To: design team
Subject: kick-off, sorting machine for lithium battery cells

Our client is a start-up that supplies small battery-pack workshops. These shops match cells by hand, and a badly matched set shortens a pack's life. The client wants a free-standing sorter that one operator runs, with the first units in workshops within four months. Users will ask for changes, so a change must not mean scrapping costly tooling. We expect 60 machines a year, at a middle price.

The machine takes 18650 cells: 18.3 to 18.6 mm in diameter, 65 mm long with a 1.2 mm button, 46 g each. It reads each cell's open-circuit voltage and its AC resistance at 1 kHz, and sorts into ten grades plus rejects. The operator sees the readings, and each batch is recorded by its barcode.

Targets:
- 40 cells a minute, one shift a day.
- At least 120 cells loaded at a time, without tools.
- Supply 220 V, 50 Hz, at most 800 W, and shop air at 0.6 MPa.
- It rolls through an 800 mm doorway, is no deeper than 900 mm and stands under a 1.9 m duct.
- At most 150 kg complete. For repair, the sorting mechanism comes away as one load of at most 30 kg, for two people.

Cells arrive charged. Apart from the measuring contacts, nothing metal may touch a cell's ends. No powered part within reach of a hand during work may push with more than 60 N. A stop button must cut the drive and release the air.

The machine stands indoors in ordinary workshop dust.

The builder is a general special-machinery firm with milling, turning, grinding, sheet metal, welding, printing and assembly. Its suppliers cover castings, mouldings, extrusions, coatings, circuit boards and catalogue automation parts.

**Design reasoning**

**What one cell asks for**

Forty cells a minute leaves 1.5 s for each, and a shift handles about 19,000. Funnel and cassette, full to the top, hold about 185 cells, or 185 × 0.046 × 9.81 = 83 N. A long line on a table passes an 800 mm doorway only end first and takes up more floor, so the machine stacks upward: store, feeder, track, grades.

**From heap to single file**

1. *Gravity moves the cells.* A shuttle with a gripper would travel 217 mm to the last grade and back for every cell, and needs another servo axis. A track falling 10.5° needs none. A rolling cell accelerates at 2/3 × 9.81 × sin 10.5° = 1.19 m/s². It reaches the last lane in √(2 × 0.217/1.19) = 0.60 s, at 0.72 m/s.

2. *A pocket wheel singles them out.* A vibratory bowl of eight to ten cell lengths is 520 to 650 mm across. That takes up most or all of the 610 mm between the worktop's rims and chafes the sleeves. The acetal wheel is 82 mm across with four pockets, so one cell takes a 90° step. Each pocket has a 60° ramp, which lets a cell sink in, and a rounded lip, which sheds one that is only half in.

3. *A servo turns the wheel.* With friction of 0.3, a full heap asks for 0.3 × 83 × 0.041 = 1.0 N m. One step in a hundred may peak at 2.4. The 100 W motor gives 0.32 × 10 × 0.9 = 2.9 N m through a 10:1 reducer, and the drive is limited to that. The reducer carries 9 N m and the coupling 6. The 10 mm shaft end sees about 15 MPa in torsion. The key presses on the acetal with 483 N over 16 × 1.5 mm, or 20 MPa. Two 6001 bearings and a nose bush carry the shaft.

**Reading a cell that wants to roll**

4. *A blade stops the cell and two probes close on its ends.* Each coaxial four-wire probe needs 4 N. Its twin-rod cylinder would push with 94 N at 6 bar, and the front one's arm moves in the open, so both are regulated to 2 bar: 2 × 78.5 mm² × 0.2 = 31 N. The front lead rolls at 30 mm radius, ten times its diameter.

**A cell that could jump its lane**

5. *Sliding gates, each with a crossbar.* With a plain trapdoor, a cell at 0.72 m/s crosses the 19 mm gap between two dividers in 26 ms and falls only 3.4 mm, just over a third of its radius. It would run on. Each gate is therefore a sliding floor tongue with a bar 12 mm high, above the cell's 9.3 mm centre. Opening the floor brings the bar across the track. The 80 mm stroke clears the whole cell. A 10 mm cylinder gives 47 N, while accelerating about 50 g to 0.55 m/s within 10 mm takes under 1 N.

6. *The next cell is fed while the last one rolls.* The wheel starts 0.15 s after the stop begins to sink. Step 0.25, settling 0.25, probes in 0.10, reading 0.05, probes out 0.10 and gates 0.15 bring the cycle to 1.05 s.

**Charged cells and bare hands**

7. *Plastic lines the path.* Track, funnel and dividers are acetal, the windows polycarbonate, and the lanes end on rubber. The track sensors sit in 5 mm holes, too small for the 6.6 mm button.

8. *Guards.* The wheel is closed in, and a coded switch stops the machine when the cassette's lid opens or the cassette leaves. Stop button and lid switch act through a safety relay on the servo's contactor and the air dump valve.

9. *A cassette loads the funnel.* It is filled with its lid open, lifted on, and its floor is drawn out sideways. Inside it is 262 mm wide and 189.5 mm high, which takes 14 × 10 = 140 cells in plain rows.

**A mechanism that two people can lift**

10. *A bench unit on a cabinet.* Mechanism, valves and servo share a 10 mm aluminium plate with side walls and a foot. Four M6 screws and an earth screw hold it from below. Its leads part at four unlike plugs on the foot and at the plugs of servo, valves, sensors and input module; the air hose and the earth leads come off too. Its mass is estimated at 25.6 kg. Each handle leg then carries 63 N at 58 mm, and the 10 mm rod sees 37 MPa.

11. *The cabinet is slotted 30 × 30 profile.* A welded frame needs a fixture and changes badly. Front panel, electric plate and drawer tray stand 0.5 mm clear on each side and are shimmed. The switchgear faces a locked rear door.

**Making sixty a year**

- Acetal and polycarbonate: milled, a few flat acetal pieces cut by laser. Even the 600 gates a year don't justify a mould while users still ask for changes. Shapes are mostly flat, with cutter radii in inner corners.
- Aluminium plates and blocks: milled and anodised. Threads in edges are made in a jig.
- Cabinet sheet: 1.2 to 2 mm steel, cut by laser, folded where needed and powder coated. The worktop is stainless, the electric plate galvanised.
- Shaft: C45, turned, with a ground bearing seat.
- Bought: servo, reducer, cylinders, valve terminal, probes, meter, computer, monitor, scanner, PLC, safety parts, slides, hinges and castors.

**Order of assembly**

1. Build the frame with floor, shelves, worktop and front panel.
2. On the bench, fit the rear probe to the plate, then join side walls and foot to it.
3. Build the track between its walls, with stop, front probe and lane board. Set it on the plate, press in two dowels from behind and bolt it on.
4. Fit handles and button base. Push in the gates from behind, then their guide and cylinders.
5. Press the bearings on the shaft, then fit housing, funnel, wheel, servo and valves.
6. Slide the unit on and screw it down from below, then close the worktop with its front rim. Fit switchgear, drawer, doors and outer panels.

For service, the track's lid lifts after three screws, the button base slides forward after two, and a hatch in each side reaches the rear probe and throttles.

**Check against the brief**

- Cells, ten grades and rejects: met in sizes and number of lanes; that every cell falls into its own lane is to be tested.
- Readings and batch record: meter, monitor and scanner are there; the software that shows and stores the data isn't, and must be written.
- 40 a minute: 57 by the time budget; to be tested, since settling depends on bounce.
- One shift a day: wear of probes and cylinders to be tested. A probe makes a million strokes in 52 shifts, so its rated life must first be had from the supplier.
- 120 cells a load, no tools: met, 140.
- 800 W: met; power supply, computer, servo and meter add up to 355 W before losses. Air at 0.6 MPa: met, with gates and stop sized at that pressure and the probes at 0.2.
- 800 mm doorway: met, 696 mm over the castors as they trail, about 772 mm with them swung outward. Depth: met, 815 mm from drawer pull to rear fittings, which leaves 85 mm for mains plug and air hose. Height: met, 1,655 mm under the 1,900 mm duct.
- 150 kg: 120 kg budgeted. 30 kg: 25.6 kg estimated. Both to be weighed.
- No metal on cell ends: met. The front probe's hanger is held by two screws from the front wall's inner face, whose heads begin 18.4 mm above the track. A cell's end reaches 18.2 mm, but a cell that hops the 0.9 mm up to its guide would brush flush heads. Both are therefore sunk 2 mm below the face, where the flat rim of a cell's end can't follow and the 1.2 mm button is too short to reach.
- 60 N within reach: met with the air set to 0.6 MPa, 47 N at most. The wheel's 70 N at the rim is behind guards.
- Stop cuts drive and air: met by the circuit, to be tested.
- Workshop dust: not shown. Fan and vents have no filter in the model; whether the switchgear needs one, and stays cool behind it, must be worked out.
- Middle price: not costed; it needs quotes and the client's target. Four months: no moulds to wait for, but delivery times are still to be confirmed.

Weak spots still open: a lane holds only four to six cells, so the operator empties often. At 40 a minute, evenly spread, the shortest fills in a minute; the client must say whether that will do, or the lanes must grow. Changing the cassette stops the machine. Its 140 cells last 147 s, so an average of 40 a minute leaves 63 s for a change. That takes a second cassette, filled meanwhile, which isn't in the model yet. Now and then a load may arch over the wheel. The machine then halts after eight empty pockets, and the operator breaks the arch. Both the rate and the cure need testing; if arches are frequent, the funnel needs a stirrer.

design.py (build123d, millimetres) builds the pieces and their assembly, and ends with product, the parts list, where each made piece names the folder of its shop programs. Its other words: bodies: what moves as one, the first standing still; joins: how the copies of a body hold; joints: a tree, each at 0 in the pose drawn; stops: copies that meet at the end of a range; couples: gears, screws, belts and cables; cables: drawn only; order: each copy with the way it comes from, and how far; show: about six seconds of the product at work; carries: the load of its use; yearly: how many are made in a year; spec: the ratings, loads, sizes and flows of such a product; drives: what moves each axis; tools: tool points with their payload; unit: two parts of one bought reducer or screw. Part 1 of 6:

FILE: design.py
"""Upright ten-grade sorter for 18650 lithium cells, on its cabinet."""

import math
from contextlib import contextmanager

from build123d import *


# Cabinet
WIDTH, HEIGHT = 670, 1650
DEPTH = 750
BAR = 30  # slotted profile, slot 8
SLOT_W, SLOT_LIP, SLOT_ROOM, SLOT_STEP, SLOT_DEEP, BAR_CORE, BAR_VOID, BAR_VOID_AT = 8.2, 2.1, 16.5, 5, 9, 6.8, 4, 11.6
ANCHOR_D, ANCHOR_DEEP, ANCHOR_AT, ANCHOR_SUNK, ANCHOR_SEAT = 16, 11, 15, 4.6, 13  # the anchor bears on the profile's core and webs as well as its lips
OPENING = WIDTH - 2 * BAR
FRAME_PLAY, SHIM_W = 0.5, 16  # folded parts stand this clear of the frame on each side, and are shimmed at their screws
FOLDED_X = OPENING / 2 - FRAME_PLAY
POST_X = (WIDTH - BAR) / 2
CASTOR_H, CASTOR_THREAD = 90, 20
TABLE_Z, UPRIGHT_Y = 800, 600
SHELF_RAILS, DOOR_RAIL_Z = (324, 479), 664
SLIDE_Z = 715
BEARERS_Y = (470, 275)  # under the worktop's screws
SHEET, BEND_R = 1.2, 1.5
WORKTOP_T = 2
WORK_Z = TABLE_Z + WORKTOP_T
WORKTOP_SCREWS, BLANK_AT, BLANK_HOLE = [(x, y) for x in (-295, 295) for y in BEARERS_Y], (-228, 530), 10
UPSTAND_X, UPSTAND_Y, UPSTAND_H, BEAD = 301, 610, 14, 2.5  # the worktop turns up behind the front panel, and the corner before it is sealed
RIM_H, RIM_R, RIM_GRIP = 45, 6, 11
RIM_FRONT_X, RIM_SIDE_Y = (-233, 0, 233), (115, 307, 500)
SIDE_SCREWS = [(y, z) for y in (BAR / 2, DEPTH - BAR / 2) for z in (200, 620)] + [(y, z) for y in (UPRIGHT_Y + BAR / 2, DEPTH - BAR / 2) for z in (950, 1560)]
REAR_SPLIT_Z = TABLE_Z - BAR / 2
REAR_SCREWS = [(x, z) for x in (-POST_X, POST_X) for z in (170, 700)]
HOOD_SCREWS = [(x, z) for x in (-POST_X, POST_X) for z in (880, 1580)]
ROOF_SCREWS = [(x, y) for x in (-250, 250) for y in (UPRIGHT_Y + BAR / 2, DEPTH - BAR / 2)]
FLOOR_SCREWS = [(x, y) for x in (-POST_X, POST_X) for y in (100, 650)]
SHELF_Y, SHELF_D, SHELF_LIP = 40, 535, 18
SHELF_SCREWS = [(x, y) for x in (-POST_X, POST_X) for y in (60, 480)]
VENT_L, VENT_W, VENT_COLUMN, VENT_ROW, SHELF_VENTS = 116, 6, 162, 17, 12
FAN_AT, FAN_HOLES, INLET_AT, AIR_AT = (-170, 640), 105, (200, 200), (-260, 200)
SERVICE_Z, SERVICE_H, SERVICE_LAP, SERVICE_GAP, SERVICE_FLANGE, SERVICE_HINGE_Y, SERVICE_LOCK_X = 430, 260, 16, 2, 15, 80, -287  # rear door before the switchgear

# Door and drawer
DOOR_W, DOOR_Z, DOOR_H, DOOR_T = 604, 384.5, 523, 18
WINDOW_W, WINDOW_H, WINDOW_R, PANE_LAP, PANE_T = 360, 369, 20, 15, 3
HINGE_X, HINGE_Y, HINGE_W, HINGE_H, HINGE_T, HINGE_HOLE_X, HINGE_HOLE_Y = 304, 186.5, 54, 40, 5, 16, 10
LATCH_AT, LATCH_W, LATCH_H, LATCH_DROP, LATCH_HOLES, LATCH_GRIP = (-254, 46), 28, 102, 33, ((0, -30), (0, -72)), BAR + 0.8
DRAWER_Z, DRAWER_W, DRAWER_H, DRAWER_T = 724, 606, 86, 20
TRAY_Z, TRAY_D, TRAY_H, TRAY_FRONT_H = 683, 420, 52, 65
SLIDE_T, SLIDE_L, SLIDE_H, SLIDE_TRAVEL, SLIDE_FIXED, SLIDE_TAPPED = 12.7, 400, 35, 300, (70, 330), (40, 360)
PULL_X, PULL_Z, LOCK_X, LOCK_Z, LOCK_D, DRAIN_Z = 50, 735, 226, 700, 16, 696

# Front panel
PANEL_Y, PANEL_T, PANEL_FLANGE, PANEL_SCREWS_Z = UPRIGHT_Y + 1, 2, 25, (950, 1450)
MONITOR_Z, MONITOR_W, MONITOR_H, SCREEN_W, SCREEN_H = 1460, 410, 294, 355, 242
MONITOR_BACK, MONITOR_SCREWS = (370, 254), [(x, y) for x in (-196, 196) for y in (-138, 138)]
CONTROL_X, CONTROL_TOP_Z, CONTROL_LOW_Z, USB_SCREW_X = 252, 1539, 1379, 13
BUTTON_HOLE, NOTCH_W, NOTCH_TO = 22.5, 3.4, 14.2  # IEC 60947-5-1, with the notch for the key
PASS_W, PASS_Z = 344, (816, 1270)  # window behind the housing
TUBE_AT = (-275, 1190)

# Bench unit
UNIT_W, UNIT_H, PLATE_T, PLATE_Y = 374, 492, 10, 430
FOOT_Y, FOOT_R, UNIT_BACK_Y = 285, 26, 598
UNIT_Z = WORK_Z + PLATE_T
WALL_X = (UNIT_W - PLATE_T) / 2
WALL_D = UNIT_BACK_Y - PLATE_Y - PLATE_T
WALL_SCREWS, WALL_FEET, WALL_TOPS, PLATE_FEET = (104, 196, 288, 380, 472), (40, 120), (30, 120), (-100, 100)
UNIT_SCREWS = [(x, y) for x in (-100, 100) for y in (375, 500)]
GRIP_Y, GRIP_SPAN = 453, 100  # the handles lie over the unit's centre of mass
GRIP_D, GRIP_RISE, GRIP_REACH, GRIP_BEND, GRIP_BAR, GRIP_BAR_Z = 10, 30, 58, 15, 16, 1043
GRIP_FLANGE, GRIP_FOOT_H, GRIP_THREAD = 4, 14, 11
GRIP_FEET = [(s * GRIP_SPAN / 2, 0) for s in (-1, 1)]
GRIP_HOLES = [(x, GRIP_BAR_Z - UNIT_Z) for x in (12, 48)]
BASE_W, BASE_Y, BASE_H, BASE_R, BASE_EDGE = 368, 290, 54, 22, 3
BASE_FRONT, BASE_SIDE, DECK_T = 5, 15, 4
BASE_SCREWS, BASE_SUNK = [(x, 320) for x in (-175, 175)], 22
DECK_Z = UNIT_Z + BASE_H
STOP_X, START_X, BUTTON_Z, EARTH_AT = -113, 119, 838, (-78, 819)
LAMP_X, LAMP_Y, DECK_EYES, DECK_SCREW = 43, 316, ((98, 368), (-150, 322)), (146, 388)
GLAND_AT, DUCT_X, DUCT_Z, DUCT_D = (372, 832), (-150, 140), 834, 22
LINER_T = 2
ROCKER_AT, ROCKER_PLATE_D, ROCKER_SCREW_R = (-149, 1066), 58, 23
REGULATOR_AT, BRACKET_T, BRACKET_HOLES, AIR_HOLE = (-222, 480, 1238), 2, ((12, 432), (68, 432)), (128, 426)
CRADLE_X, CRADLE_Y, CRADLE_Z, CRADLE_L, CRADLE_W, CRADLE_T, CRADLE_H, CRADLE_LEG = 195, 480, 1255, 102, 60, 14, 49, 10
CRADLE_HOLES = ((40, 484), (20, 463), (60, 463))
EARTH_STUD, UPPER_STUD, POST_STUD_Z, PLATE_STUD, SPARE_THREAD = (14, 112), (88, 232), 968, (-164, 1148), (-164, 1249)
FOOT_STUD, WORKTOP_STUD = (0, 466), (100, 580)
HATCH_X, HATCH_Y, HATCH_LAP, HATCH_T = (30, 145), (60, 205), 7, 3  # in both side walls, for the rear probe, the throttles and the plugs
HATCH_SCREWS = [(x, y) for x in (45, 130) for y in (HATCH_Y[0] - HATCH_LAP, HATCH_Y[1] + HATCH_LAP)]
PLUG_X, PLUG_Y, PLUG_W, PLUG_H, PLUG_L, SOCKET_L, SOCKET_SCREWS = (*DUCT_X, -110, 60), 540, 32, 44, 40, 30, ((-10, 36), (10, 36))  # both ducts, mains, probes
PLUG_KINDS = ("A", "B", "220 V", "C")
PLUG_CODES, CODE_W, CODE_H = {"A": -7, "B": 0, "C": 7}, 3, 4  # where each low-voltage socket has its coding rib
MAINS_PLUG_W, MAINS_INSERT_D = 36, 28  # the 220 V insert is round, and wider than the others' sockets
MODULE_AT, MODULE_SIZE, MODULE_SCREWS = (-25, 560), (126, 40, 30), ((0, -26), (0, 26))
MODULE_PORTS = [(x, y) for x in range(-55, 56, 10) for y in (-10, 10)]
BIN_AT, BIN_SIZE = (256, 306), (88, 110, 58)
VALVES, VALVE_X, VALVE_PITCH, VALVE_Z = 14, -150, 18.5, 1220
MANIFOLD_SCREWS = [(x, VALVE_Z + z) for x in (-166, 106) for z in (-20, 20)]

CELL_D, CELL_L, ROOM, BACK_T, FACE_T = 18.6, 65, 67, 8, 5
ROOM_FRONT = BACK_T + ROOM
ROOM_MID = BACK_T + ROOM / 2

# Track: x runs uphill, y is square to the floor, z comes forward from the plate
SLOPE, TRACK_Z = 10.5, 986
TRACK_TOP, TRACK_LOW, TRACK_STEP, TRACK_END, TRACK_LIP, TRACK_KNEE, TRACK_CUT_X = 27, -52, 4, 159, 167, -217, -297
FRONT_T, SKIRT_T = 10, 8
FRONT_FACE, SKIRT_FACE = ROOM_FRONT + FRONT_T, ROOM_FRONT + SKIRT_T
RELIEF, RELIEF_Y, RELIEF_END = 1.6, (3, 14.5), 124  # the front wall guides a cell by its shoulder, on an unbroken band; below that it stands clear of the 1.2 button
LANE_FRONT = ROOM_FRONT + RELIEF  # a lane is deeper than a flat-top cell's diagonal
LANES, LANE_PITCH, LANE_MID = 10, 20.5, -45
LANE_X = [LANE_MID + ((LANES - 1) / 2 - i) * LANE_PITCH for i in range(LANES)]
DIVIDER_X = [LANE_MID + (LANES / 2 - i) * LANE_PITCH for i in range(LANES + 1)]
DIVIDER_T, DIVIDER_H, TENON, TENON_DEEP = 1.5, 137, (-48, -12), 2.5
FINGER_ROOM = 20  # under the skirt the cells' ends stand free of the dividers
GATE_W, GATE_T, GATE_STROKE, GATE_BAR_X, GATE_BAR_W, GATE_BAR_H, GATE_JOIN_X, GATE_HEEL, GATE_PLAY = 18.6, 5, 80, -13.5, 8, 12, -3, -3, 0.2
GATE_ROD_Y, GATE_TAIL, GATE_CLEAR, GATE_LEAD, GATE_TAPER = 6.5, -97, 0.6, 1.5, 4
FLOAT_D, FLOAT_L, FLOAT_STUD, FLOAT_SOCKET = 12, 17, 9, 6  # floating joint M4
GATE_GUIDE_T, GATE_GUIDE_SCREWS = 6, ((-96, -20), (-20, -20))
DOWEL_D, DOWEL_L, DOWELS = 5, 20, [(LANE_X[i], -20) for i in (2, 8)]  # through gate guide, plate and rear wall
BAR_PILLAR_L, BAR_PILLAR_D, PILOT_D, PILOT_H = 115, 18, 16, 3  # the cylinder bar's pillars, piloted at both ends
BAR_FACE = -PLATE_T - BAR_PILLAR_L
SPACER_L, SPACER_D, SPACER_BORE, MOUNT_T = 80, 12, 7, 12
MOUNT_FACE = -PLATE_T - SPACER_L
BAR_PILLARS = ((-150, -20), (-57, -20), (35, -20))
BED_T, BAY_END = 24, -290
BED_TIP, BED_TIP_W = 30, 6  # the upper bed ends 1 under the shroud's foot
TRACK_BOLTS = ((100, -16), (-177, -16))
BED_SCREWS = ((78, -12), (146, -10), (-200, -12), (-268, -12))
RAMP_SCREW, BAY_SCREW = (128, -8), (-280, -12)
TRACK_SENSORS, SENSOR_SUNK, SENSOR_L = ((133, 13), (-220, 10)), 2, 30
BAY_MOUTH = (BAY_END + 2, -232)  # open over a cell's whole length, 85 from the last gate
LID_T, LID_END, RAIL_END, RAIL_H, RAIL_T = 3, 70, 79, 34, 5
LID_SCREWS = (-215, -90, 34)
GUIDE_SPAN, GUIDE_Z, GUIDE_W, GUIDE_T = (-150, 70), 28, 12, 7.5
GUIDE_SCREWS = [x + step for x in (-138, -57, 39) for step in (-4.5, 4.5)]
TROUGH_X, TROUGH_Y, TROUGH_H, TROUGH_FLOOR, TROUGH_WALL, TROUGH_SEAT_R = (-22, 13), 19.8, 7, 1.5, 2, 1.7  # the front probe's lines cross the cells' way in a trough that the lid closes
TROUGH_SEAT = (TROUGH_X[0] - TROUGH_SEAT_R, TROUGH_X[1] + TROUGH_SEAT_R)
LINE_FLOOR = TROUGH_Y + TROUGH_FLOOR
PCLIP_D, PCLIP_W, PCLIP_T, PCLIP_BEND, PCLIP_HOLE, PCLIP_HX, PCLIP_END = 3, 10, 1.2, 1, 4.4, 9.5, 14.5  # nylon P-clip for a probe's lead
PCLIP_AXIS, PCLIP_LEGS = PCLIP_D / 2 + PCLIP_T, 2 * PCLIP_T + 0.2
HOSE_X, LEAD_X, REED_X = (8.5, -14), 3, -18
HOSE_Y, LEAD_Y = LINE_FLOOR + 2.2, LINE_FLOOR + PCLIP_AXIS
HORN_X, HORN_L, HORN_CLIP = (-26.5, -21.5), 40, (4, -35)  # a probe arm's horn carries the clip for its lead
FLEX_R = 30  # a lead that flexes at every cell bends at ten diameters
PROBE_X, PROBE_STROKE, PROBE_REACH, PROBE_L, PROBE_GAP, PROBE_HOLE, ARM_T = 80, 10, 46, 21, 38, 4.5, 8
TWIN_W, TWIN_T, TWIN_L, TWIN_HOLES, TWIN_PORTS = 41, 17, 53, ((-16, -20), (16, -20)), ((4, -8), (-4, -45))
HANGER_L, HANGER_T, HANGER_SCREWS = 66, 8, (-14, 14)
HANGER_SUNK, HANGER_SINK_D = (2, 0), 7  # front, rear: in the front wall the screws' heads lie deeper than a cell's button is high
BLADE_T, BLADE_W, BLADE_H, BLADE_UP, BLADE_STROKE, BLADE_PORTS = 9, 44, 18, 9.5, 10, (-6, -20)
BLADE_X = PROBE_X - CELL_D / 2 - BLADE_T / 2
ELBOW_H, ELBOW_REACH = 8, 16
REED_W, REED_L, STOP_REED_Y = 4, 22, -40  # cylinder switches
COVER_SPAN, COVER_TOP, COVER_H, COVER_FACE = (-149, 68.2), 28, 59, 190
CARRIER_T, CARRIER_H, CARRIER_FACE = 8, 46, 186
CARRIER_X = (COVER_SPAN[0] - CARRIER_T, COVER_SPAN[1] - SHEET - CARRIER_T)
CARRIER_FIX, CARRIER_TIES, COVER_SCREWS, SILL_EYE = (-12, -36), (105, 170), ((150, -18), (175, -18)), (-138, 120)
TAB_L, TAB_H, TAB_D, TAB_SCREWS = 21, 7.5, 18, (-173, -162)
BOARD_SPAN, BOARD_LOW, BOARD_H, BOARD_T, BOARD_GAP = (-148, 58), -37, 29, 1.6, 8
EYE_LOWEST, EYE_SLOT, LAMP_OFFSET, LAMP_HIGH, LAMP_HOLE = -30, (12, 6), -6, 2, 6  # a lane's sensor and lamp
BOARD_SCREWS = [(LANE_X[i], -14) for i in (0, 5, 9)]
BOARD_PLUG = (-22, -14)

# Feeder: about the wheel's axis
HUB_AT, WHEEL_R, WHEEL_GAP, POCKETS, POCKET_AT, POCKET_D = (127, 1082), 41, 1, 4, 31, 19
WHEEL_SPAN, WHEEL_SEAT = (10, 72), 42
POCKET_RAMP, RAMP_FROM, RAMP_R, LIP_R = 60, 9, 10, 4  # each pocket's leading side is a ramp, which stirs the heap and lets a cell sink in; its round lip sheds one that is half in
FUNNEL_LEFT, FUNNEL_RIGHT, FUNNEL_TOP = -268, 57, 68
FUNNEL_LOW = ((FUNNEL_LEFT, 33), (-35, -23), (-10, -43), (32, -35), (FUNNEL_RIGHT, -12))
FLOOR_SLOPE, FLOOR_END, SHROUD_LIP = 14, (-41.6, -6), 24
STRIPPER_Y, STRIPPER_LEAN, STRIPPER_R, SHROUD_LIP_R = 60, 25, 2, 1  # the shroud leans out to a round nose, so that a cell on the rim climbs it and doesn't wedge
FLOOR_FACE_SCREWS, ARM_SCREWS, SHROUD_FACE_SCREWS = ((-254, 52), (-160, 15), (-100, 0.5)), ((-52, -11), (-76, -5)), ((44, 56), (44, 22), (49, -2))
FLOOR_BACK_SCREWS, SHROUD_BACK_SCREWS = ((-254, 52), (-160, 15), (-76, -5)), ((44, 56), (44, 22))
OUTBOARD_T, OUTBOARD_D = 6, 40
SHAFT_D, SHAFT_END_D, COLLAR_D = 12, 10, 16
KEY_AT, KEY_L, KEY_W, KEY_SUNK, KEY_HUB = 26, 20, 4, 2.5, 1.8  # DIN 6885
BEARING_D, BEARING_W, BEARING_Z, SHOULDER_D, SPIGOT_D, SPIGOT_H = 28, 8, (-15, -39), 24, 34, 3  # ball bearing 6001
SPIGOT_RELIEF = 0.3  # the plate's recess is deeper than the spigot, so that only the flange seats and the outer rings have end float
HOUSING_SCREWS = ((24, 0), (0, 24), (-24, 0), (0, -24))
MOTOR_SPACERS = [(x, y) for x in (-36, 36) for y in (-36, 36)]
REDUCER_SCREWS, REDUCER_L, SERVO_SCREWS, RATIO = [(x, y) for x in (-12, 12) for y in (-12, 12)], 62, ((16.25, 16.25), (-16.25, -16.25)), 10
FLAG_Z, FLAG_T, FLAG_R, FLAG_W, FLAG_ROOT, COUPLING_Z = -57, 8, 31, 10, 14, -87

# Cassette
CASSETTE_X, CASSETTE_W, CASSETTE_H, CASSETTE_T = 19, 282, 205, 10
HOPPER = (CASSETTE_X - HUB_AT[0] - CASSETTE_W / 2 + CASSETTE_T, CASSETTE_X - HUB_AT[0] + CASSETTE_W / 2 - CASSETTE_T)
FILL_LEVEL = 138
CASSETTE_SIDE_X = (CASSETTE_W - CASSETTE_T) / 2
CASSETTE_SCREWS, CASSETTE_TOP_SCREWS, CASSETTE_TIES = (40, 140), (-70, 70), (25, 60)
EAR_W, HOLDER_SPAN, HOLDER_W, HOLDER_SCREWS = 7, (36, 104), 16, (48, 92)
KEEPER_T, KEEPER_LEAD = 6, 3
SHUTTER_Y, SHUTTER_T, SHUTTER_DEEP, SHUTTER_PLAY, SHUTTER_NOSE, SHUTTER_TAB = 2.5, 3, 4, 0.4, 2.4, (54, 44)
SHUTTER_WAY = (SHUTTER_Y, SHUTTER_Y + SHUTTER_T + SHUTTER_PLAY)
PLUNGER_D, PLUNGER_OVER, PLUNGER_L, DETENT_D = 6, 0.08, 7, 4
LIP_H, LIP_T, LIP_SCREW_Y, CATCH_SLOT, CATCH_DEEP = 20, 12, 15, (48, 3), 11
TONGUE_L, TONGUE_W, TONGUE_T, TONGUE_Z = 22, 12, 2, 1.1
GUARD_AT, GUARD_D, GUARD_L, ACTUATOR_D = (-149, 27), 12, 100, 8  # the lid's safety switch
LID_HINGES, LEAF_L, LEAF_W, LEAF_T, LEAF_HOLE_X, LEAF_HOLE_Y, KNUCKLE_R = (-101, -34, 34, 101), 54, 18, 1.5, 18, 13, 2
MAGNETS_Y, KNOB_Y, BRIDGE_X, BRIDGE_H, LID_SWING = (55, 92), 32, 60, 35, 225

# Electrics
ELECTRIC_Y, ELECTRIC_T, ELECTRIC_SPAN, ELECTRIC_FLANGE = 585, 1.5, (290, 530), 15
DIN_Z, DIN_SPAN, DIN_H, DIN_SCREWS = 420, (-290, 235), 7.5, (-281, 226)  # rail TH 35 x 7.5
DIN_CONTACTOR_W = 45  # width along the rail
DIN_CONTACTOR_H = 58  # height across it
DIN_CONTACTOR_D = 73  # depth from the rail's face
DIN_CONTACTOR_NOSE = 34.8  # height of the front
DIN_CONTACTOR_SH = 51.1  # depth of the shoulders
CONTACTOR_BACK = 5.5  # its back lies this far behind the rail's face
DIN_UNITS = {"PLC": (-179, 182, 90, 80), "Terminal row": (-40, 90, 56, 48), "Safety relay": (19, 22.5, 99, 110), "Power supply": (60, 40, 125, 110),
             "Contactor": (110, DIN_CONTACTOR_W, DIN_CONTACTOR_H, DIN_CONTACTOR_D), "Mains filter": (156, 40, 90, 60), "Breaker": (197, 36, 85, 70)}  # x, width, height, depth
WIRE_AT = 28
STUD_Z, FLOOR_STUD, REAR_STUD, LUG_T, LUG_L, LUG_BARREL, SERRATED_T = 515, (-120, 680), (130, 185), 0.8, 17, 4.6, 0.6  # earth studs
CLINCH_HOLE, INSERT_HOLE, INSERT_L = 5.4, 4, 4
COMB_Y, COMB_T, COMB_HALF, COMB_SCREWS = 706, 3, 300, (-230, 0, 230)
COMB = {-288: 8, -262: 3, -246: 3, -205: 6, -190: 6, -174: 5, -160: 3, -148: 3, -135: 5, -117: 3, -104: 4, -90: 4, -60: 5, 15: 3, 30: 3, 60: 6, 104: 8, 120: 3, 131: 3, 142: 4, 153: 3, 165: 3, 200: 6, 215: 5, 238: 3, 252: 3, 266: 4}  # x: cable
DRIVE_X, DRIVE_SIZE, DRIVE_HOLES, DRIVE_PLUGS = 264, (42, 140, 125), (-87, 87), (45, 95)
METER_AT, METER_SIZE, COMPUTER_AT, COMPUTER_SIZE = (-60, 385), (215, 295, 80), (60, 380), (260, 240, 90)

PITCH = {3: 0.5, 4: 0.7, 5: 0.8, 6: 1, 8: 1.25, 10: 1.5, 12: 1.25}
CLEAR = {3: 3.4, 4: 4.5, 5: 5.5, 6: 6.6, 8: 9}
HEAD_BORE = {3: 6, 4: 7.6, 5: 9.5, 6: 11}
XP, XN, YP, YN, ZP, ZN = (1, 0, 0), (-1, 0, 0), (0, 1, 0), (0, -1, 0), (0, 0, 1), (0, 0, -1)
UP_FROM, DOWN_FROM = (Align.CENTER, Align.CENTER, Align.MIN), (Align.CENTER, Align.CENTER, Align.MAX)
COS, SIN, TAN = math.cos(math.radians(SLOPE)), math.sin(math.radians(SLOPE)), math.tan(math.radians(SLOPE))


def spot(origin, z=ZP, x=None):
    """A place whose z axis looks out of a face."""
    return Plane(origin, x_dir=x or (YP if z[0] else XP), z_dir=z).location


def facing(x, y, z, turn=0):
    """A place that looks to the front, with its y upward."""
    return spot((x, y, z), YN, XP) * Rot(0, 0, turn)


def level(z, points, way=ZP):
    return [spot((x, y, z), way) for x, y in points]


def within(place, spots):
    return [place * s for s in spots]


def sunk(spots, depth):
    return [s * Pos(0, 0, -depth) for s in spots]


def opposite(spots, depth):
    return [s * Pos(0, 0, -depth) * Rot(180, 0, 0) for s in spots]


PLATE = facing(0, PLATE_Y, UNIT_Z)
TRACK = facing(0, PLATE_Y, TRACK_Z, SLOPE)
HUB = facing(HUB_AT[0], PLATE_Y, HUB_AT[1])
CASSETTE = facing(CASSETTE_X, PLATE_Y, HUB_AT[1] + FUNNEL_TOP)
ROCKER = facing(ROCKER_AT[0], PLATE_Y, ROCKER_AT[1])
FRONT_TWIN = spot((PROBE_X - PROBE_REACH, CELL_D / 2, FRONT_FACE - 1 + PROBE_GAP), ZN, XN)
REAR_TWIN = spot((PROBE_X + PROBE_REACH, CELL_D / 2, -1 - PROBE_GAP), ZP, XP)
HANGER_ROOTS = (PROBE_GAP - 1, PROBE_GAP + 1 - PLATE_T)  # from a probe cylinder's face to the wall that carries it
HANGER_FIX = [spot((x, (TWIN_T + HANGER_T) / 2, 0)) for x in HANGER_SCREWS]
LID_PIN = (CASSETTE_H + KNUCKLE_R, ROOM_FRONT + FACE_T + KNUCKLE_R)
ROCKER_SCREWS = [(ROCKER_SCREW_R, 0), (0, ROCKER_SCREW_R), (-ROCKER_SCREW_R, 0), (0, -ROCKER_SCREW_R)]
HOLDER_X = CASSETTE_W / 2 + EAR_W + 0.3 + HOLDER_W / 2
DETENT = spot((CASSETTE_SIDE_X, SHUTTER_WAY[1], ROOM_MID), YN)
ARM_CLIP = spot((HORN_X[0], *HORN_CLIP), XN, YN)  # a clip's place is under its screw, with x away from the lead
TROUGH_CLIP = spot((LEAD_X - PCLIP_HX, LINE_FLOOR, ROOM_FRONT + FRONT_T / 2), YP, XN)
FLAG_SCREW = spot((0, SHAFT_END_D / 2 + 8, FLAG_T / 2), YP)  # between two fingers


def lane_eye(x):
    """A lane's sensor looks at the last cell that stays 1 mm under the gate."""
    first = (DECK_Z + LINER_T + CELL_D / 2 - TRACK_Z - x * SIN) / COS
    return x, max(EYE_LOWEST, round(first + (-GATE_T - 1 - CELL_D / 2 - first) // CELL_D * CELL_D))


EYES = [lane_eye(x) for x in LANE_X]


# Features
def block(x, y, z, mode=Mode.ADD):
    """A box between two values on each axis."""
    with Locations((sum(x) / 2, sum(y) / 2, sum(z) / 2)):
        Box(abs(x[1] - x[0]), abs(y[1] - y[0]), abs(z[1] - z[0]), mode=mode)


def boss(spots, d, height):
    with Locations(*spots):
        Cylinder(d / 2, height, align=UP_FROM)


def drill(spots, d, depth):
    with Locations(*spots):
        Cylinder(d / 2, depth, align=DOWN_FROM, mode=Mode.SUBTRACT)


def cone(spots, d, across):
    """A 90 degree countersink or lead-in, from across at the face down to d."""
    with Locations(*spots):
        Cone(d / 2, across / 2, (across - d) / 2, align=DOWN_FROM, mode=Mode.SUBTRACT)


def tap(spots, m, depth):
    """A blind thread, with its core hole three pitches deeper."""
    drill(spots, m, depth)
    drill(spots, round(m - PITCH[m] + 0.01, 1), depth + 3 * PITCH[m])


def countersink(spots, m, depth):
    drill(spots, CLEAR[m], depth)
    cone(spots, CLEAR[m], 2.24 * m)  # ISO 10642


def counterbore(spots, m, head, depth):
    drill(spots, CLEAR[m], depth)
    drill(spots, HEAD_BORE[m], head)


def outline(*corners, mode=Mode.ADD):
    """A polygon in the open sketch; a corner's third number is its radius."""
    face = Face(Wire.make_polygon([c[:2] for c in corners]))
    for x, y, r in (c for c in corners if len(c) > 2):
        face = face.fillet_2d(r, [face.vertices().sort_by_distance((x, y, 0))[0]])
    add(face if face.normal_at().Z > 0 else -face, mode=mode)


def window(x, y, r, mode=Mode.SUBTRACT):
    outline((x[0], y[0], r), (x[1], y[0], r), (x[1], y[1], r), (x[0], y[1], r), mode=mode)


def turned(*profile):
    """A body of revolution about z through (radius, z) corners."""
    with BuildSketch(Plane.XZ) as section:
        outline(*profile)
    revolve(section.sketch, Axis.Z)


def flange(out, reach, span, height, t=SHEET, r=BEND_R, wings=0):
    """A flange bent down from the sheet under z = 0: its outer face lies at reach along out, and it runs over span. Wings widen it to close a corner."""
    along = Vector(abs(out[1]), abs(out[0]), 0)
    plane = Plane(along * span[0], x_dir=out, z_dir=Vector(out).cross(Vector(ZP)))
    with BuildSketch(plane) as bend:
        with Locations((reach - r - t, -r - t)):
            Circle(r + t)
            Circle(r, mode=Mode.SUBTRACT)
            Rectangle(r + t, r + t, align=Align.MIN, mode=Mode.INTERSECT)
        with Locations((reach, -r - t)):
            Rectangle(t, height - r - t, align=Align.MAX)
    extrude(bend.sketch, amount=span[1] - span[0], dir=along)
    if wings:
        across = (sum(out) * (reach - t), sum(out) * reach)
        wide = (span[0] - wings, span[1] + wings)
        block(*((across, wide) if out[0] else (wide, across)), (-height, -r - t - 1))


def pan(width, height, depth):
    """A sheet with all four edges folded back."""
    x, y = width / 2 - BEND_R - SHEET, height / 2 - BEND_R - SHEET
    block((-x, x), (-y, y), (-SHEET, 0))
    for out in (XP, XN):
        flange(out, width / 2, (-y, y), depth)
    for out in (YP, YN):
        flange(out, height / 2, (-x, x), depth)


def vents(x, y, columns, rows):
    with Locations((x, y)):
        with GridLocations(VENT_COLUMN, VENT_ROW, columns, rows):
            SlotOverall(VENT_L, VENT_W, mode=Mode.SUBTRACT)


# Frame
def profile_section():
    with BuildSketch() as section:
        RectangleRounded(BAR, BAR, 2)
        half = [(BAR / 2 + 1, SLOT_W / 2), (BAR / 2 - SLOT_LIP, SLOT_W / 2), (BAR / 2 - SLOT_LIP, SLOT_ROOM / 2), (BAR / 2 - SLOT_STEP, SLOT_ROOM / 2), (BAR / 2 - SLOT_DEEP, SLOT_ROOM / 2 - SLOT_DEEP + SLOT_STEP)]
        with PolarLocations(0, 4):
            outline(*half, *[(x, -y) for x, y in reversed(half)], mode=Mode.SUBTRACT)
        with GridLocations(2 * BAR_VOID_AT, 2 * BAR_VOID_AT, 2, 2):
            Circle(BAR_VOID / 2, mode=Mode.SUBTRACT)
        Circle(BAR_CORE / 2, mode=Mode.SUBTRACT)
    return section.sketch


def profile(length, start=False, end=False, castor=False):
    """A length of profile along z, bored on its +x face for an anchor at either end."""
    with BuildPart() as bar:
        extrude(profile_section(), amount=length)
        for z in [ANCHOR_AT] * start + [length - ANCHOR_AT] * end:
            drill([spot((BAR / 2, 0, z), XP)], ANCHOR_D, ANCHOR_DEEP)
        if castor:
            drill([spot((0, 0, 0), ZN)], 8, CASTOR_THREAD)  # M8
    return bar.part


def make_front_post():
    return profile(TABLE_Z - BAR - CASTOR_H, end=True, castor=True)


def make_rear_post():
    return profile(HEIGHT - CASTOR_H, castor=True)


def make_upright_post():
    return profile(HEIGHT - TABLE_Z, start=True)


def make_cross_rail():
    return profile(OPENING, start=True, end=True)


def make_side_rail():
    return profile(DEPTH - 2 * BAR, start=True, end=True)


def make_table_rail():
    return profile(DEPTH - BAR, end=True)


def make_head_rail():
    return profile(DEPTH - UPRIGHT_Y - 2 * BAR, start=True, end=True)


# Panels
def make_side_panel():
    with BuildPart() as panel:
        with BuildSketch():
            outline((0, CASTOR_H, 2), (DEPTH, CASTOR_H, 2), (DEPTH, HEIGHT, 2), (UPRIGHT_Y, HEIGHT, 2), (UPRIGHT_Y, TABLE_Z, 2), (0, TABLE_Z, 2))
        extrude(amount=SHEET)
        drill(level(SHEET, SIDE_SCREWS), CLEAR[5], SHEET)
    return panel.part


def service_hinge_holes(x):
    return [(x, s * SERVICE_HINGE_Y + t * HINGE_HOLE_Y) for s in (-1, 1) for t in (-1, 1)]


def make_rear_panel():
    with BuildPart() as panel:
        with BuildSketch():
            window((-WIDTH / 2, WIDTH / 2), (CASTOR_H, REAR_SPLIT_Z - 0.5), 2, Mode.ADD)
            window((-OPENING / 2, OPENING / 2 + SERVICE_LAP + SERVICE_GAP), [SERVICE_Z + s * (SERVICE_H / 2 + SERVICE_GAP) for s in (-1, 1)], 2)
            vents(-30, 220, 2, 6)
            with Locations(FAN_AT):
                for y in range(-45, 46, 10):
                    with Locations((0, y)):
                        SlotOverall(round(2 * math.sqrt(56**2 - y**2)), VENT_W, mode=Mode.SUBTRACT)
                with GridLocations(FAN_HOLES, FAN_HOLES, 2, 2):
                    Circle(CLEAR[4] / 2, mode=Mode.SUBTRACT)
            with Locations(INLET_AT):
                RectangleRounded(27.5, 47.5, 1, mode=Mode.SUBTRACT)  # IEC C14 inlet with switch
                with GridLocations(40, 0, 2, 1):
                    Circle(CLEAR[3] / 2, mode=Mode.SUBTRACT)
            with Locations(AIR_AT):
                Circle(8.1, mode=Mode.SUBTRACT)
        extrude(amount=SHEET)
        drill(level(SHEET, [*REAR_SCREWS, REAR_STUD]), CLEAR[5], SHEET)
        drill(level(SHEET, [(x, SERVICE_Z + y) for x, y in service_hinge_holes(-POST_X)]), CLEAR[5], SHEET)
    return panel.part


def make_service_door():  # it shuts against the rear post
    y, lip = SERVICE_H / 2 - BEND_R - SHEET, (7 - OPENING / 2, OPENING / 2 - 7)
    with BuildPart() as door:
        with BuildSketch():
            window((-OPENING / 2 - SERVICE_LAP, OPENING / 2 - SERVICE_GAP), (-y, y), 2, Mode.ADD)
        extrude(amount=-SHEET)
        for out in (YP, YN):
            flange(out, SERVICE_H / 2, lip, SERVICE_FLANGE)
        drill(level(0, service_hinge_holes(HINGE_X - HINGE_HOLE_X)), CLEAR[5], SHEET)
        drill([Pos(SERVICE_LOCK_X, 0)], LOCK_D + 0.3, SHEET)
    return door.part


def make_rear_hood():
    with BuildPart() as panel:
        with BuildSketch():
            window((-WIDTH / 2, WIDTH / 2), (REAR_SPLIT_Z + 0.5, HEIGHT), 2, Mode.ADD)
            vents(0, 1520, 3, 6)
        extrude(amount=SHEET)
        drill(level(SHEET, HOOD_SCREWS), CLEAR[5], SHEET)
    return panel.part


def make_roof():
    with BuildPart() as roof:
        with BuildSketch():
            window((-WIDTH / 2, WIDTH / 2), (UPRIGHT_Y, DEPTH), 2, Mode.ADD)
        extrude(amount=SHEET)
        drill(level(SHEET, ROOF_SCREWS), CLEAR[5], SHEET)
    return roof.part


def make_floor():  # its upstand is the door's stop
    x, tongue, y = WIDTH / 2 - 1, OPENING / 2 - 2, DOOR_T + BEND_R + SHEET
    with BuildPart() as floor:
        with BuildSketch():
            half = [(tongue, y), (tongue, BAR + 1), (x, BAR + 1), (x, DEPTH - BAR - 1), (tongue, DEPTH - BAR - 1), (tongue, DEPTH - 2)]
            outline(*half, *[(-a, b) for a, b in reversed(half)])
        extrude(amount=-SHEET)
        flange(YN, -DOOR_T, (-tongue, tongue), 15)
        drill(level(0, [*FLOOR_SCREWS, (-FLOOR_STUD[0], FLOOR_STUD[1])]), CLEAR[5], SHEET)
    return floor.part


def make_shelf():
    bend, lip = BEND_R + SHEET, (5 - OPENING / 2, OPENING / 2 - 5)
    with BuildPart() as shelf:
        with BuildSketch():
            window((-POST_X - 10, POST_X + 10), (bend, SHELF_D - bend), 2, Mode.ADD)
            vents(0, 70 + VENT_ROW * (SHELF_VENTS - 1) / 2, 3, SHELF_VENTS)
        extrude(amount=-SHEET)
        flange(YN, 0, lip, SHELF_LIP)
        flange(YP, SHELF_D, lip, SHELF_LIP)
        drill(level(0, SHELF_SCREWS), CLEAR[5], SHEET)
    return shelf.part


def rim_screws():
    return [(x, BAR / 2) for x in RIM_FRONT_X] + [(x, y) for x in (-POST_X, POST_X) for y in RIM_SIDE_Y]


def make_worktop():
    """Its underside lies on z = 0. A tongue passes under the front panel and turns up, so that nothing drains on to the switchgear."""
    half = [(WIDTH / 2, 0, 1), (WIDTH / 2, UPRIGHT_Y, 1), (UPSTAND_X, UPRIGHT_Y, 2), (UPSTAND_X, UPSTAND_Y - 2 * WORKTOP_T)]
    with BuildPart() as top:
        with BuildSketch():
            outline(*half, *[(-x, *rest) for x, *rest in reversed(half)])
        extrude(amount=-WORKTOP_T)
        flange(YP, UPSTAND_Y, (-UPSTAND_X, UPSTAND_X), UPSTAND_H, WORKTOP_T, WORKTOP_T)
        drill(level(0, [*rim_screws(), (-WORKTOP_STUD[0], WORKTOP_STUD[1])]), CLEAR[5], WORKTOP_T)
        drill(level(0, UNIT_SCREWS), CLEAR[6], WORKTOP_T)
        drill(level(0, WORKTOP_SCREWS), CLEAR[4], WORKTOP_T)
        drill([Pos(-BLANK_AT[0], BLANK_AT[1])], BLANK_HOLE, WORKTOP_T)
    return top.part


def rim(span, screws):
    with BuildPart() as bar:
        block(span, (-BAR / 2, BAR / 2), (0, RIM_H))
        fillet(bar.edges().filter_by(Axis.X).group_by(Axis.Z)[-1], RIM_R)
        counterbore(level(RIM_H, [(x, 0) for x in screws]), 5, RIM_H - RIM_GRIP, RIM_H)
    return bar.part


def make_front_rim():
    return rim((-WIDTH / 2, WIDTH / 2), RIM_FRONT_X)


def make_side_rim():
    return rim((BAR, UPRIGHT_Y), RIM_SIDE_Y)


def panel_fixings():
    return [spot((s * (FOLDED_X - PANEL_T), z, PANEL_Y - UPRIGHT_Y - BAR / 2), (-s, 0, 0)) for s in (-1, 1) for z in PANEL_SCREWS_Z]


def make_front_panel():
    x, low, top = FOLDED_X - 2 * PANEL_T, WORK_Z + FRAME_PLAY, HEIGHT - BAR - FRAME_PLAY
    with BuildPart() as panel:
        with BuildSketch():
            outline((-x, low), (x, low), (x, top - 2 * PANEL_T), (-x, top - 2 * PANEL_T))
            window((-PASS_W / 2, PASS_W / 2), PASS_Z, 10)
            with Locations((0, MONITOR_Z)):
                RectangleRounded(MONITOR_BACK[0] + 2, MONITOR_BACK[1] + 2, 2, mode=Mode.SUBTRACT)
            with Locations((-CONTROL_X, CONTROL_LOW_Z), (CONTROL_X, CONTROL_LOW_Z)):
                Rectangle(NOTCH_W, NOTCH_TO, align=(Align.CENTER, Align.MIN), mode=Mode.SUBTRACT)
        extrude(amount=-PANEL_T)
        for out in (XP, XN):
            flange(out, FOLDED_X, (low, top - 2 * PANEL_T), PANEL_FLANGE, PANEL_T, PANEL_T)
        flange(YP, top, (-x, x), PANEL_FLANGE, PANEL_T, PANEL_T)
        drill(panel_fixings(), CLEAR[5], PANEL_T)
        drill(level(0, [(a, MONITOR_Z + b) for a, b in MONITOR_SCREWS]), CLEAR[4], PANEL_T)
        drill(level(0, [(-CONTROL_X, CONTROL_TOP_Z), (-CONTROL_X, CONTROL_LOW_Z), (CONTROL_X, CONTROL_LOW_Z)]), BUTTON_HOLE, PANEL_T)
        drill(level(0, [(CONTROL_X, CONTROL_TOP_Z), TUBE_AT]), 16, PANEL_T)
        drill(level(0, [(CONTROL_X + s * USB_SCREW_X, CONTROL_TOP_Z) for s in (-1, 1)]), 2.2, PANEL_T)
    return panel.part


def clinch_nuts():
    return [(x, DIN_Z) for x in DIN_SCREWS] + [(DRIVE_X, DIN_Z + z) for z in DRIVE_HOLES]


def make_electric_plate():
    x = FOLDED_X - BEND_R - ELECTRIC_T
    with BuildPart() as plate:
        block((-x, x), ELECTRIC_SPAN, (-ELECTRIC_T, 0))
        for s in (-1, 1):
            flange((s, 0, 0), FOLDED_X, ELECTRIC_SPAN, ELECTRIC_FLANGE + 10, ELECTRIC_T)
            drill([spot((s * FOLDED_X, z, -ELECTRIC_FLANGE), (s, 0, 0)) for z in SHELF_RAILS], CLEAR[5], ELECTRIC_T)
        drill(level(0, clinch_nuts()), CLINCH_HOLE, ELECTRIC_T)
        drill(level(0, [(0, STUD_Z)]), CLEAR[5], ELECTRIC_T)
    return plate.part


def make_cable_comb():  # each cable is pressed through a throat into its eye
    with BuildPart() as comb:
        with BuildSketch():
            window((-COMB_HALF, COMB_HALF), (COMB_Y - 8, DEPTH - 2), 3, Mode.ADD)
            for x, d in COMB.items():
                with Locations((x, COMB_Y)):
                    Circle(d / 2 + 0.1, mode=Mode.SUBTRACT)
                    Rectangle(0.8 * d, 10, align=(Align.CENTER, Align.MAX), mode=Mode.SUBTRACT)
        extrude(amount=-COMB_T)
        drill(level(0, [(x, DEPTH - BAR / 2) for x in COMB_SCREWS]), CLEAR[5], COMB_T)
    return comb.part


# Door and drawer
def make_door():
    with BuildPart() as door:
        pan(DOOR_W, DOOR_H, DOOR_T)
        with BuildSketch():
            RectangleRounded(WINDOW_W, WINDOW_H, WINDOW_R)
        extrude(amount=-SHEET, mode=Mode.SUBTRACT)
        drill(level(0, [(HINGE_X - HINGE_HOLE_X, s * HINGE_Y + t * HINGE_HOLE_Y) for s in (-1, 1) for t in (-1, 1)]), CLEAR[5], SHEET)
        drill(level(0, [LATCH_AT]), 20.4, SHEET)
        drill(level(0, [(LATCH_AT[0] + x, LATCH_AT[1] + y) for x, y in LATCH_HOLES]), CLEAR[4], SHEET)
    return door.part


def make_door_pane():
    with BuildPart() as pane:
        with BuildSketch():
            RectangleRounded(WINDOW_W + 2 * PANE_LAP, WINDOW_H + 2 * PANE_LAP, WINDOW_R)
        extrude(amount=PANE_T)
    return pane.part


def drawer_holes(place):
    """Pull, locks and lead hole go through the drawer's front and its tray; place(x, z) gives a spot on the outer face."""
    drill([place(s * PULL_X, PULL_Z) for s in (-1, 1)], CLEAR[5], SHEET)
    drill([place(s * LOCK_X, LOCK_Z) for s in (-1, 1)], LOCK_D + 0.3, SHEET)
    drill([place(0, DRAIN_Z)], 9, SHEET)


def make_drawer_front():
    with BuildPart() as front:
        pan(DRAWER_W, DRAWER_H, DRAWER_T)
        drawer_holes(lambda x, z: spot((x, z - DRAWER_Z, 0)))
    return front.part


def make_drawer_tray():
    side, front, bend = FOLDED_X - SLIDE_T, DRAWER_T - SHEET, BEND_R + SHEET
    x, y = (bend - side, side - bend), (bend - front, TRAY_D - bend)
    with BuildPart() as tray:
        block(x, y, (-SHEET, 0))
        flange(YN, front, x, TRAY_FRONT_H)
        flange(YP, TRAY_D, x, TRAY_H)
        for s in (-1, 1):
            flange((s, 0, 0), side, y, TRAY_H)
            drill([spot((s * side, a, TRAY_Z - SLIDE_Z), (s, 0, 0)) for a in SLIDE_TAPPED], CLEAR[4], SHEET)
        drawer_holes(lambda a, z: spot((a, -front, TRAY_Z - z), YN))
        with BuildSketch():
            with Locations((-LOCK_X, BAR / 2), (LOCK_X, BAR / 2)):
                SlotOverall(60, 8)
        extrude(amount=-SHEET, mode=Mode.SUBTRACT)
    return tray.part


# Housing and base
def foot_screws():
    return [(x, PLATE_Y + PLATE_T / 2) for x in PLATE_FEET] + [(s * WALL_X, PLATE_Y + PLATE_T + y) for s in (-1, 1) for y in WALL_FEET]


def socket_screws():
    return [(x + a, PLUG_Y + b) for x in PLUG_X for a, b in SOCKET_SCREWS] + [(MODULE_AT[0] + a, MODULE_AT[1] + b) for a, b in MODULE_SCREWS]


def make_foot_plate():
    x = UNIT_W / 2
    with BuildPart() as foot:
        with BuildSketch():
            outline((-x, FOOT_Y, FOOT_R), (x, FOOT_Y, FOOT_R), (x, UNIT_BACK_Y), (-x, UNIT_BACK_Y))
        extrude(amount=PLATE_T)
        countersink(level(0, foot_screws(), ZN), 4, PLATE_T)
        drill(level(PLATE_T, BASE_SCREWS + socket_screws()), 4, PLATE_T)  # M4
        drill(level(PLATE_T, [FOOT_STUD, WORKTOP_STUD]), 5, PLATE_T)  # M5
        drill(level(PLATE_T, UNIT_SCREWS), 6, PLATE_T)  # M6
    return foot.part


def lane_slots(z):
    """Where the dividers cross the height z."""
    return [(x + (TRACK_Z - z) * SIN) / COS for x in DIVIDER_X]

def make_button_base():
    """Open below and behind: with its two screws out it slides forward off the dividers, and its terminals lie free."""
    x = BASE_W / 2
    with BuildPart() as base:
        with BuildSketch():
            outline((-x, BASE_Y, BASE_R), (x, BASE_Y, BASE_R), (x, PLATE_Y), (-x, PLATE_Y))
        extrude(amount=BASE_H)
        fillet([e for e in base.edges().group_by(Axis.Z)[-1] if e.center().Y < PLATE_Y], BASE_EDGE)
        with BuildSketch():
            window((BASE_SIDE - x, x - BASE_SIDE), (BASE_Y + BASE_FRONT, PLATE_Y + BASE_R), 12, Mode.ADD)
        extrude(amount=BASE_H - DECK_T, mode=Mode.SUBTRACT)
        with BuildSketch(Plane.XY.offset(BASE_H)):
            with Locations(*[(a, PLATE_Y) for a in lane_slots(DECK_Z - DECK_T / 2)]):
                SlotOverall(2 * (ROOM_FRONT - FINGER_ROOM + 2), 2.7, rotation=90)
        extrude(amount=-DECK_T, mode=Mode.SUBTRACT)
        drill(level(BASE_H, [(s * LAMP_X, LAMP_Y) for s in (-1, 1)]), 19.2, DECK_T)
        drill(level(BASE_H, DECK_EYES), 12, DECK_T)
        drill(level(BASE_H, [DECK_SCREW]), 4, DECK_T)  # M4
        drill([spot((a, BASE_Y, BUTTON_Z - UNIT_Z), YN) for a in (STOP_X, START_X)], BUTTON_HOLE, BASE_FRONT)
        with BuildSketch(Plane((START_X, BASE_Y, BUTTON_Z - UNIT_Z), XN, YN)):
            SlotCenterPoint((NOTCH_TO / 2, 0), (NOTCH_TO - NOTCH_W / 2, 0), NOTCH_W)
        extrude(amount=-BASE_FRONT, mode=Mode.SUBTRACT)
        drill([spot((EARTH_AT[0], BASE_Y, EARTH_AT[1] - UNIT_Z), YN)], 4, BASE_FRONT)  # M4
        drill([spot((s * x, GLAND_AT[0], GLAND_AT[1] - UNIT_Z), (s, 0, 0)) for s in (-1, 1)], 12, BASE_SIDE)  # M12 x 1.5
        counterbore(level(BASE_H, BASE_SCREWS), 4, BASE_SUNK, BASE_H)
    return base.part


def make_lane_liner():  # its slits close round the dividers and keep dirt out of the base
    slots, rear = lane_slots(DECK_Z + LINER_T / 2), PLATE_Y - BACK_T - 0.5
    with BuildPart() as liner:
        with BuildSketch():
            outline((slots[-1] - 5, rear - ROOM - 5, 2), (slots[0] + 5, rear - ROOM - 5, 2), (slots[0] + 5, rear), (slots[-1] - 5, rear))
            with Locations(*[(x, rear) for x in slots]):
                SlotOverall(2 * (ROOM - FINGER_ROOM) + 1, 2, rotation=90, mode=Mode.SUBTRACT)
        extrude(amount=LINER_T)
    return liner.part


def holder_screws():
    return [(s * (HOLDER_X - 2), y) for s in (-1, 1) for y in HOLDER_SCREWS]


def stop_lines():
    """Where the stop cylinder's hoses and its switch's lead leave the track."""
    return [(BLADE_X + 7 + ELBOW_H, z - BED_T) for z in BLADE_PORTS] + [(BLADE_X, STOP_REED_Y)]


def make_mechanism_plate():
    track, hub, cassette, rocker = (PLATE.inverse() * place for place in (TRACK, HUB, CASSETTE, ROCKER))
    with BuildPart() as plate:
        block((-UNIT_W / 2, UNIT_W / 2), (0, UNIT_H), (-PLATE_T, 0))
        with BuildSketch(Plane(track)):
            window((DIVIDER_X[-1] - 12, DIVIDER_X[0] + 9.5), (-9, TRACK_TOP + 1), 4, Mode.ADD)  # gates and hoses
        extrude(amount=-PLATE_T, mode=Mode.SUBTRACT)
        counterbore(level(0, [(s * WALL_X, y) for s in (-1, 1) for y in WALL_SCREWS]), 4, 4.5, PLATE_T)
        tap([spot((x, 0, -PLATE_T / 2), YN) for x in PLATE_FEET], 4, 12)
        drill(level(0, [(x, DUCT_Z - UNIT_Z) for x in DUCT_X]), DUCT_D, PLATE_T)
        tap(level(-PLATE_T, [(x, z - UNIT_Z) for x, z in MANIFOLD_SCREWS], ZN), 4, 6.5)
        drill(level(0, [(x, z - UNIT_Z) for x, z in (PLATE_STUD, SPARE_THREAD)]), 5, PLATE_T)  # M5
        drill(within(track, level(0, TRACK_BOLTS)), 8, PLATE_T)  # M8
        drill(within(hub, level(0, MOTOR_SPACERS)), 6, PLATE_T)  # M6
        countersink(within(track, level(0, BAR_PILLARS)), 6, PLATE_T)
        drill(within(track, level(-PLATE_T, BAR_PILLARS, ZN)), PILOT_D, PILOT_H)
        drill(within(track, level(0, DOWELS)), DOWEL_D, PLATE_T)  # H7
        drill(within(cassette, level(0, [GUARD_AT])), GUARD_D, PLATE_T)  # M12 x 1
        drill(within(track, level(0, [(PROBE_X, CELL_D / 2), *stop_lines()])), 7, PLATE_T)
        countersink(within(track * REAR_TWIN * Pos(0, 0, HANGER_ROOTS[1] + PLATE_T), HANGER_FIX), 3, PLATE_T)
        drill([hub], SHOULDER_D, PLATE_T)
        drill(opposite([hub], PLATE_T), SPIGOT_D, SPIGOT_H + SPIGOT_RELIEF)
        cone(opposite([hub], PLATE_T), SPIGOT_D, SPIGOT_D + 1)
        drill(within(hub, level(0, HOUSING_SCREWS)) + within(cassette, level(0, holder_screws())) + within(track, level(0, GATE_GUIDE_SCREWS)), 4, PLATE_T)  # M4
        drill(within(hub, level(0, FLOOR_BACK_SCREWS + SHROUD_BACK_SCREWS)), CLEAR[4], PLATE_T)
        drill(within(cassette, level(0, [(-CASSETTE_SIDE_X, CASSETTE_SCREWS[1])])), 8, PLATE_T)  # M8 x 1
        drill([rocker], 39, PLATE_T)
        drill(within(rocker, level(0, ROCKER_SCREWS)), 3, PLATE_T)  # M3
    return plate.part


def housing_wall(threads, holes=()):
    with BuildPart() as wall:
        block((0, WALL_D), (0, UNIT_H), (-PLATE_T / 2, PLATE_T / 2))
        with BuildSketch():
            window(HATCH_X, HATCH_Y, 12, Mode.ADD)
        extrude(amount=PLATE_T / 2, both=True, mode=Mode.SUBTRACT)
        drill(level(PLATE_T / 2, HATCH_SCREWS), 4, PLATE_T)  # M4
        tap([spot((0, y, 0), XN) for y in WALL_SCREWS] + [spot((x, 0, 0), YN) for x in WALL_FEET] + [spot((x, UNIT_H, 0), YP) for x in WALL_TOPS], 4, 12)
        drill(level(PLATE_T / 2, GRIP_HOLES), CLEAR[6], PLATE_T)
        drill(level(PLATE_T / 2, threads), 5, PLATE_T)  # M5
        if holes:
            drill(level(PLATE_T / 2, holes), 12, PLATE_T)
    return wall.part


def make_left_wall():
    return housing_wall([*BRACKET_HOLES, EARTH_STUD], [AIR_HOLE])


def make_right_wall():
    return housing_wall([*CRADLE_HOLES, EARTH_STUD, UPPER_STUD])


def make_handle_bar():
    """It reaches forward from a side wall, and a carrying handle stands on it."""
    x, half = GRIP_SPAN / 2 + 10, GRIP_BAR / 2
    with BuildPart() as bar:
        block((-x, x), (-half, half), (-half, half))
        drill(level(half, GRIP_FEET), CLEAR[6], GRIP_BAR)
        drill([spot((PLATE_Y + PLATE_T + a - GRIP_Y, half, 0), YP) for a, _ in GRIP_HOLES], 6, GRIP_BAR)  # M6
    return bar.part


def make_hatch():
    with BuildPart() as hatch:
        with BuildSketch():
            window((HATCH_X[0] - HATCH_LAP, HATCH_X[1] + HATCH_LAP), (HATCH_Y[0] - 2 * HATCH_LAP, HATCH_Y[1] + 2 * HATCH_LAP), 5, Mode.ADD)
        extrude(amount=HATCH_T / 2, both=True)
        drill(level(HATCH_T / 2, HATCH_SCREWS), CLEAR[4], HATCH_T)
    return hatch.part


def lid_screws():
    return [(s * WALL_X, PLATE_T + y) for s in (-1, 1) for y in WALL_TOPS]


def make_housing_lid():
    with BuildPart() as lid:
        with BuildSketch():
            window((-UNIT_W / 2, UNIT_W / 2), (0, PLATE_T + WALL_D), 1, Mode.ADD)
        extrude(amount=BRACKET_T)
        drill(level(BRACKET_T, lid_screws()), CLEAR[4], BRACKET_T)
    return lid.part


def make_switch_plate():
    with BuildPart() as plate:
        with BuildSketch():
            Circle(ROCKER_PLATE_D / 2)
            Rectangle(22, 28.7, mode=Mode.SUBTRACT)  # cut-out of a 31 x 25 rocker
        extrude(amount=BRACKET_T)
        drill(level(BRACKET_T, ROCKER_SCREWS), CLEAR[3], BRACKET_T)
    return plate.part


def make_regulator_bracket():
    reach, bend = -REGULATOR_AT[0] - UNIT_W / 2, 2 * BRACKET_T
    with BuildPart() as bracket:
        with BuildSketch():
            outline((reach - bend, -38), (reach - bend, 38), (-22, 22, 5), (-22, -22, 5))
            Circle(15.2, mode=Mode.SUBTRACT)
        extrude(amount=-BRACKET_T)
        flange(XP, reach, (-38, 38), 30, BRACKET_T, BRACKET_T)
        drill([spot((reach, PLATE_Y + PLATE_T + y - REGULATOR_AT[1], UNIT_Z + z - REGULATOR_AT[2] - 26), XP) for y, z in BRACKET_HOLES], CLEAR[5], BRACKET_T)
    return bracket.part


def cradle_screws():
    return [spot((CRADLE_LEG, PLATE_Y + PLATE_T + y - CRADLE_Y, UNIT_Z + z - CRADLE_Z), XP) for y, z in CRADLE_HOLES]


def make_scanner_cradle():
    y = CRADLE_W / 2
    with BuildPart() as cradle:
        with BuildSketch():
            outline((0, -y), (CRADLE_L, -y, 3), (CRADLE_L, -18, 3), (28, -18, 12), (28, 18, 12), (CRADLE_L, 18, 3), (CRADLE_L, y, 3), (0, y))
        extrude(amount=CRADLE_T)
        block((0, CRADLE_LEG), (-y, y), (0, CRADLE_H))
        drill(cradle_screws(), CLEAR[5], CRADLE_LEG)
    return cradle.part


# Track
def cut_end(y):
    """The track's low end stands plumb."""
    return (round(TRACK_CUT_X / COS + y * TAN, 1), y)


def wall_corners(top, skirt=()):
    """A track wall: top runs downhill along its upper edge, skirt uphill along its lower one."""
    return [(TRACK_END, TRACK_LOW, 4), (TRACK_END, TRACK_STEP, 2), (TRACK_LIP, TRACK_STEP), (TRACK_LIP, TRACK_TOP, 5), *top, cut_end(-35), (TRACK_KNEE, TRACK_LOW), *skirt]


def gate_way():
    """The slot for the ten tongues, with a notch for each bar. The tongues slide on its floor, and are clear of the rest."""
    low, top = -GATE_T - GATE_PLAY / 2, GATE_BAR_H + 1.5
    left, right = GATE_BAR_X - GATE_BAR_W / 2 - GATE_CLEAR, GATE_JOIN_X + GATE_CLEAR
    teeth = [c for x in LANE_X for c in ((x + right, GATE_CLEAR), (x + right, top, 1.7), (x + left, top, 1.7), (x + left, GATE_CLEAR))]
    outline((LANE_X[-1] + left, low, 1.7), (DIVIDER_X[0] + 1, low, 1.7), (DIVIDER_X[0] + 1, GATE_CLEAR, 1.7), *teeth[:-1], mode=Mode.SUBTRACT)


def tenon_grooves(z, depth):
    with BuildSketch(Plane.XY.offset(z)) as grooves:
        with Locations(*[(x, sum(TENON) / 2) for x in DIVIDER_X]):
            SlotCenterToCenter(TENON[1] - TENON[0], DIVIDER_T + 0.3, rotation=90)
    extrude(grooves.sketch, amount=depth, mode=Mode.SUBTRACT)


def carrier_screws():
    return [(x + CARRIER_T / 2, y) for x in CARRIER_X for y in CARRIER_FIX]


def track_lid_screws(y):
    return [spot((x, y, ROOM_FRONT + FRONT_T / 2), YP) for x in LID_SCREWS]
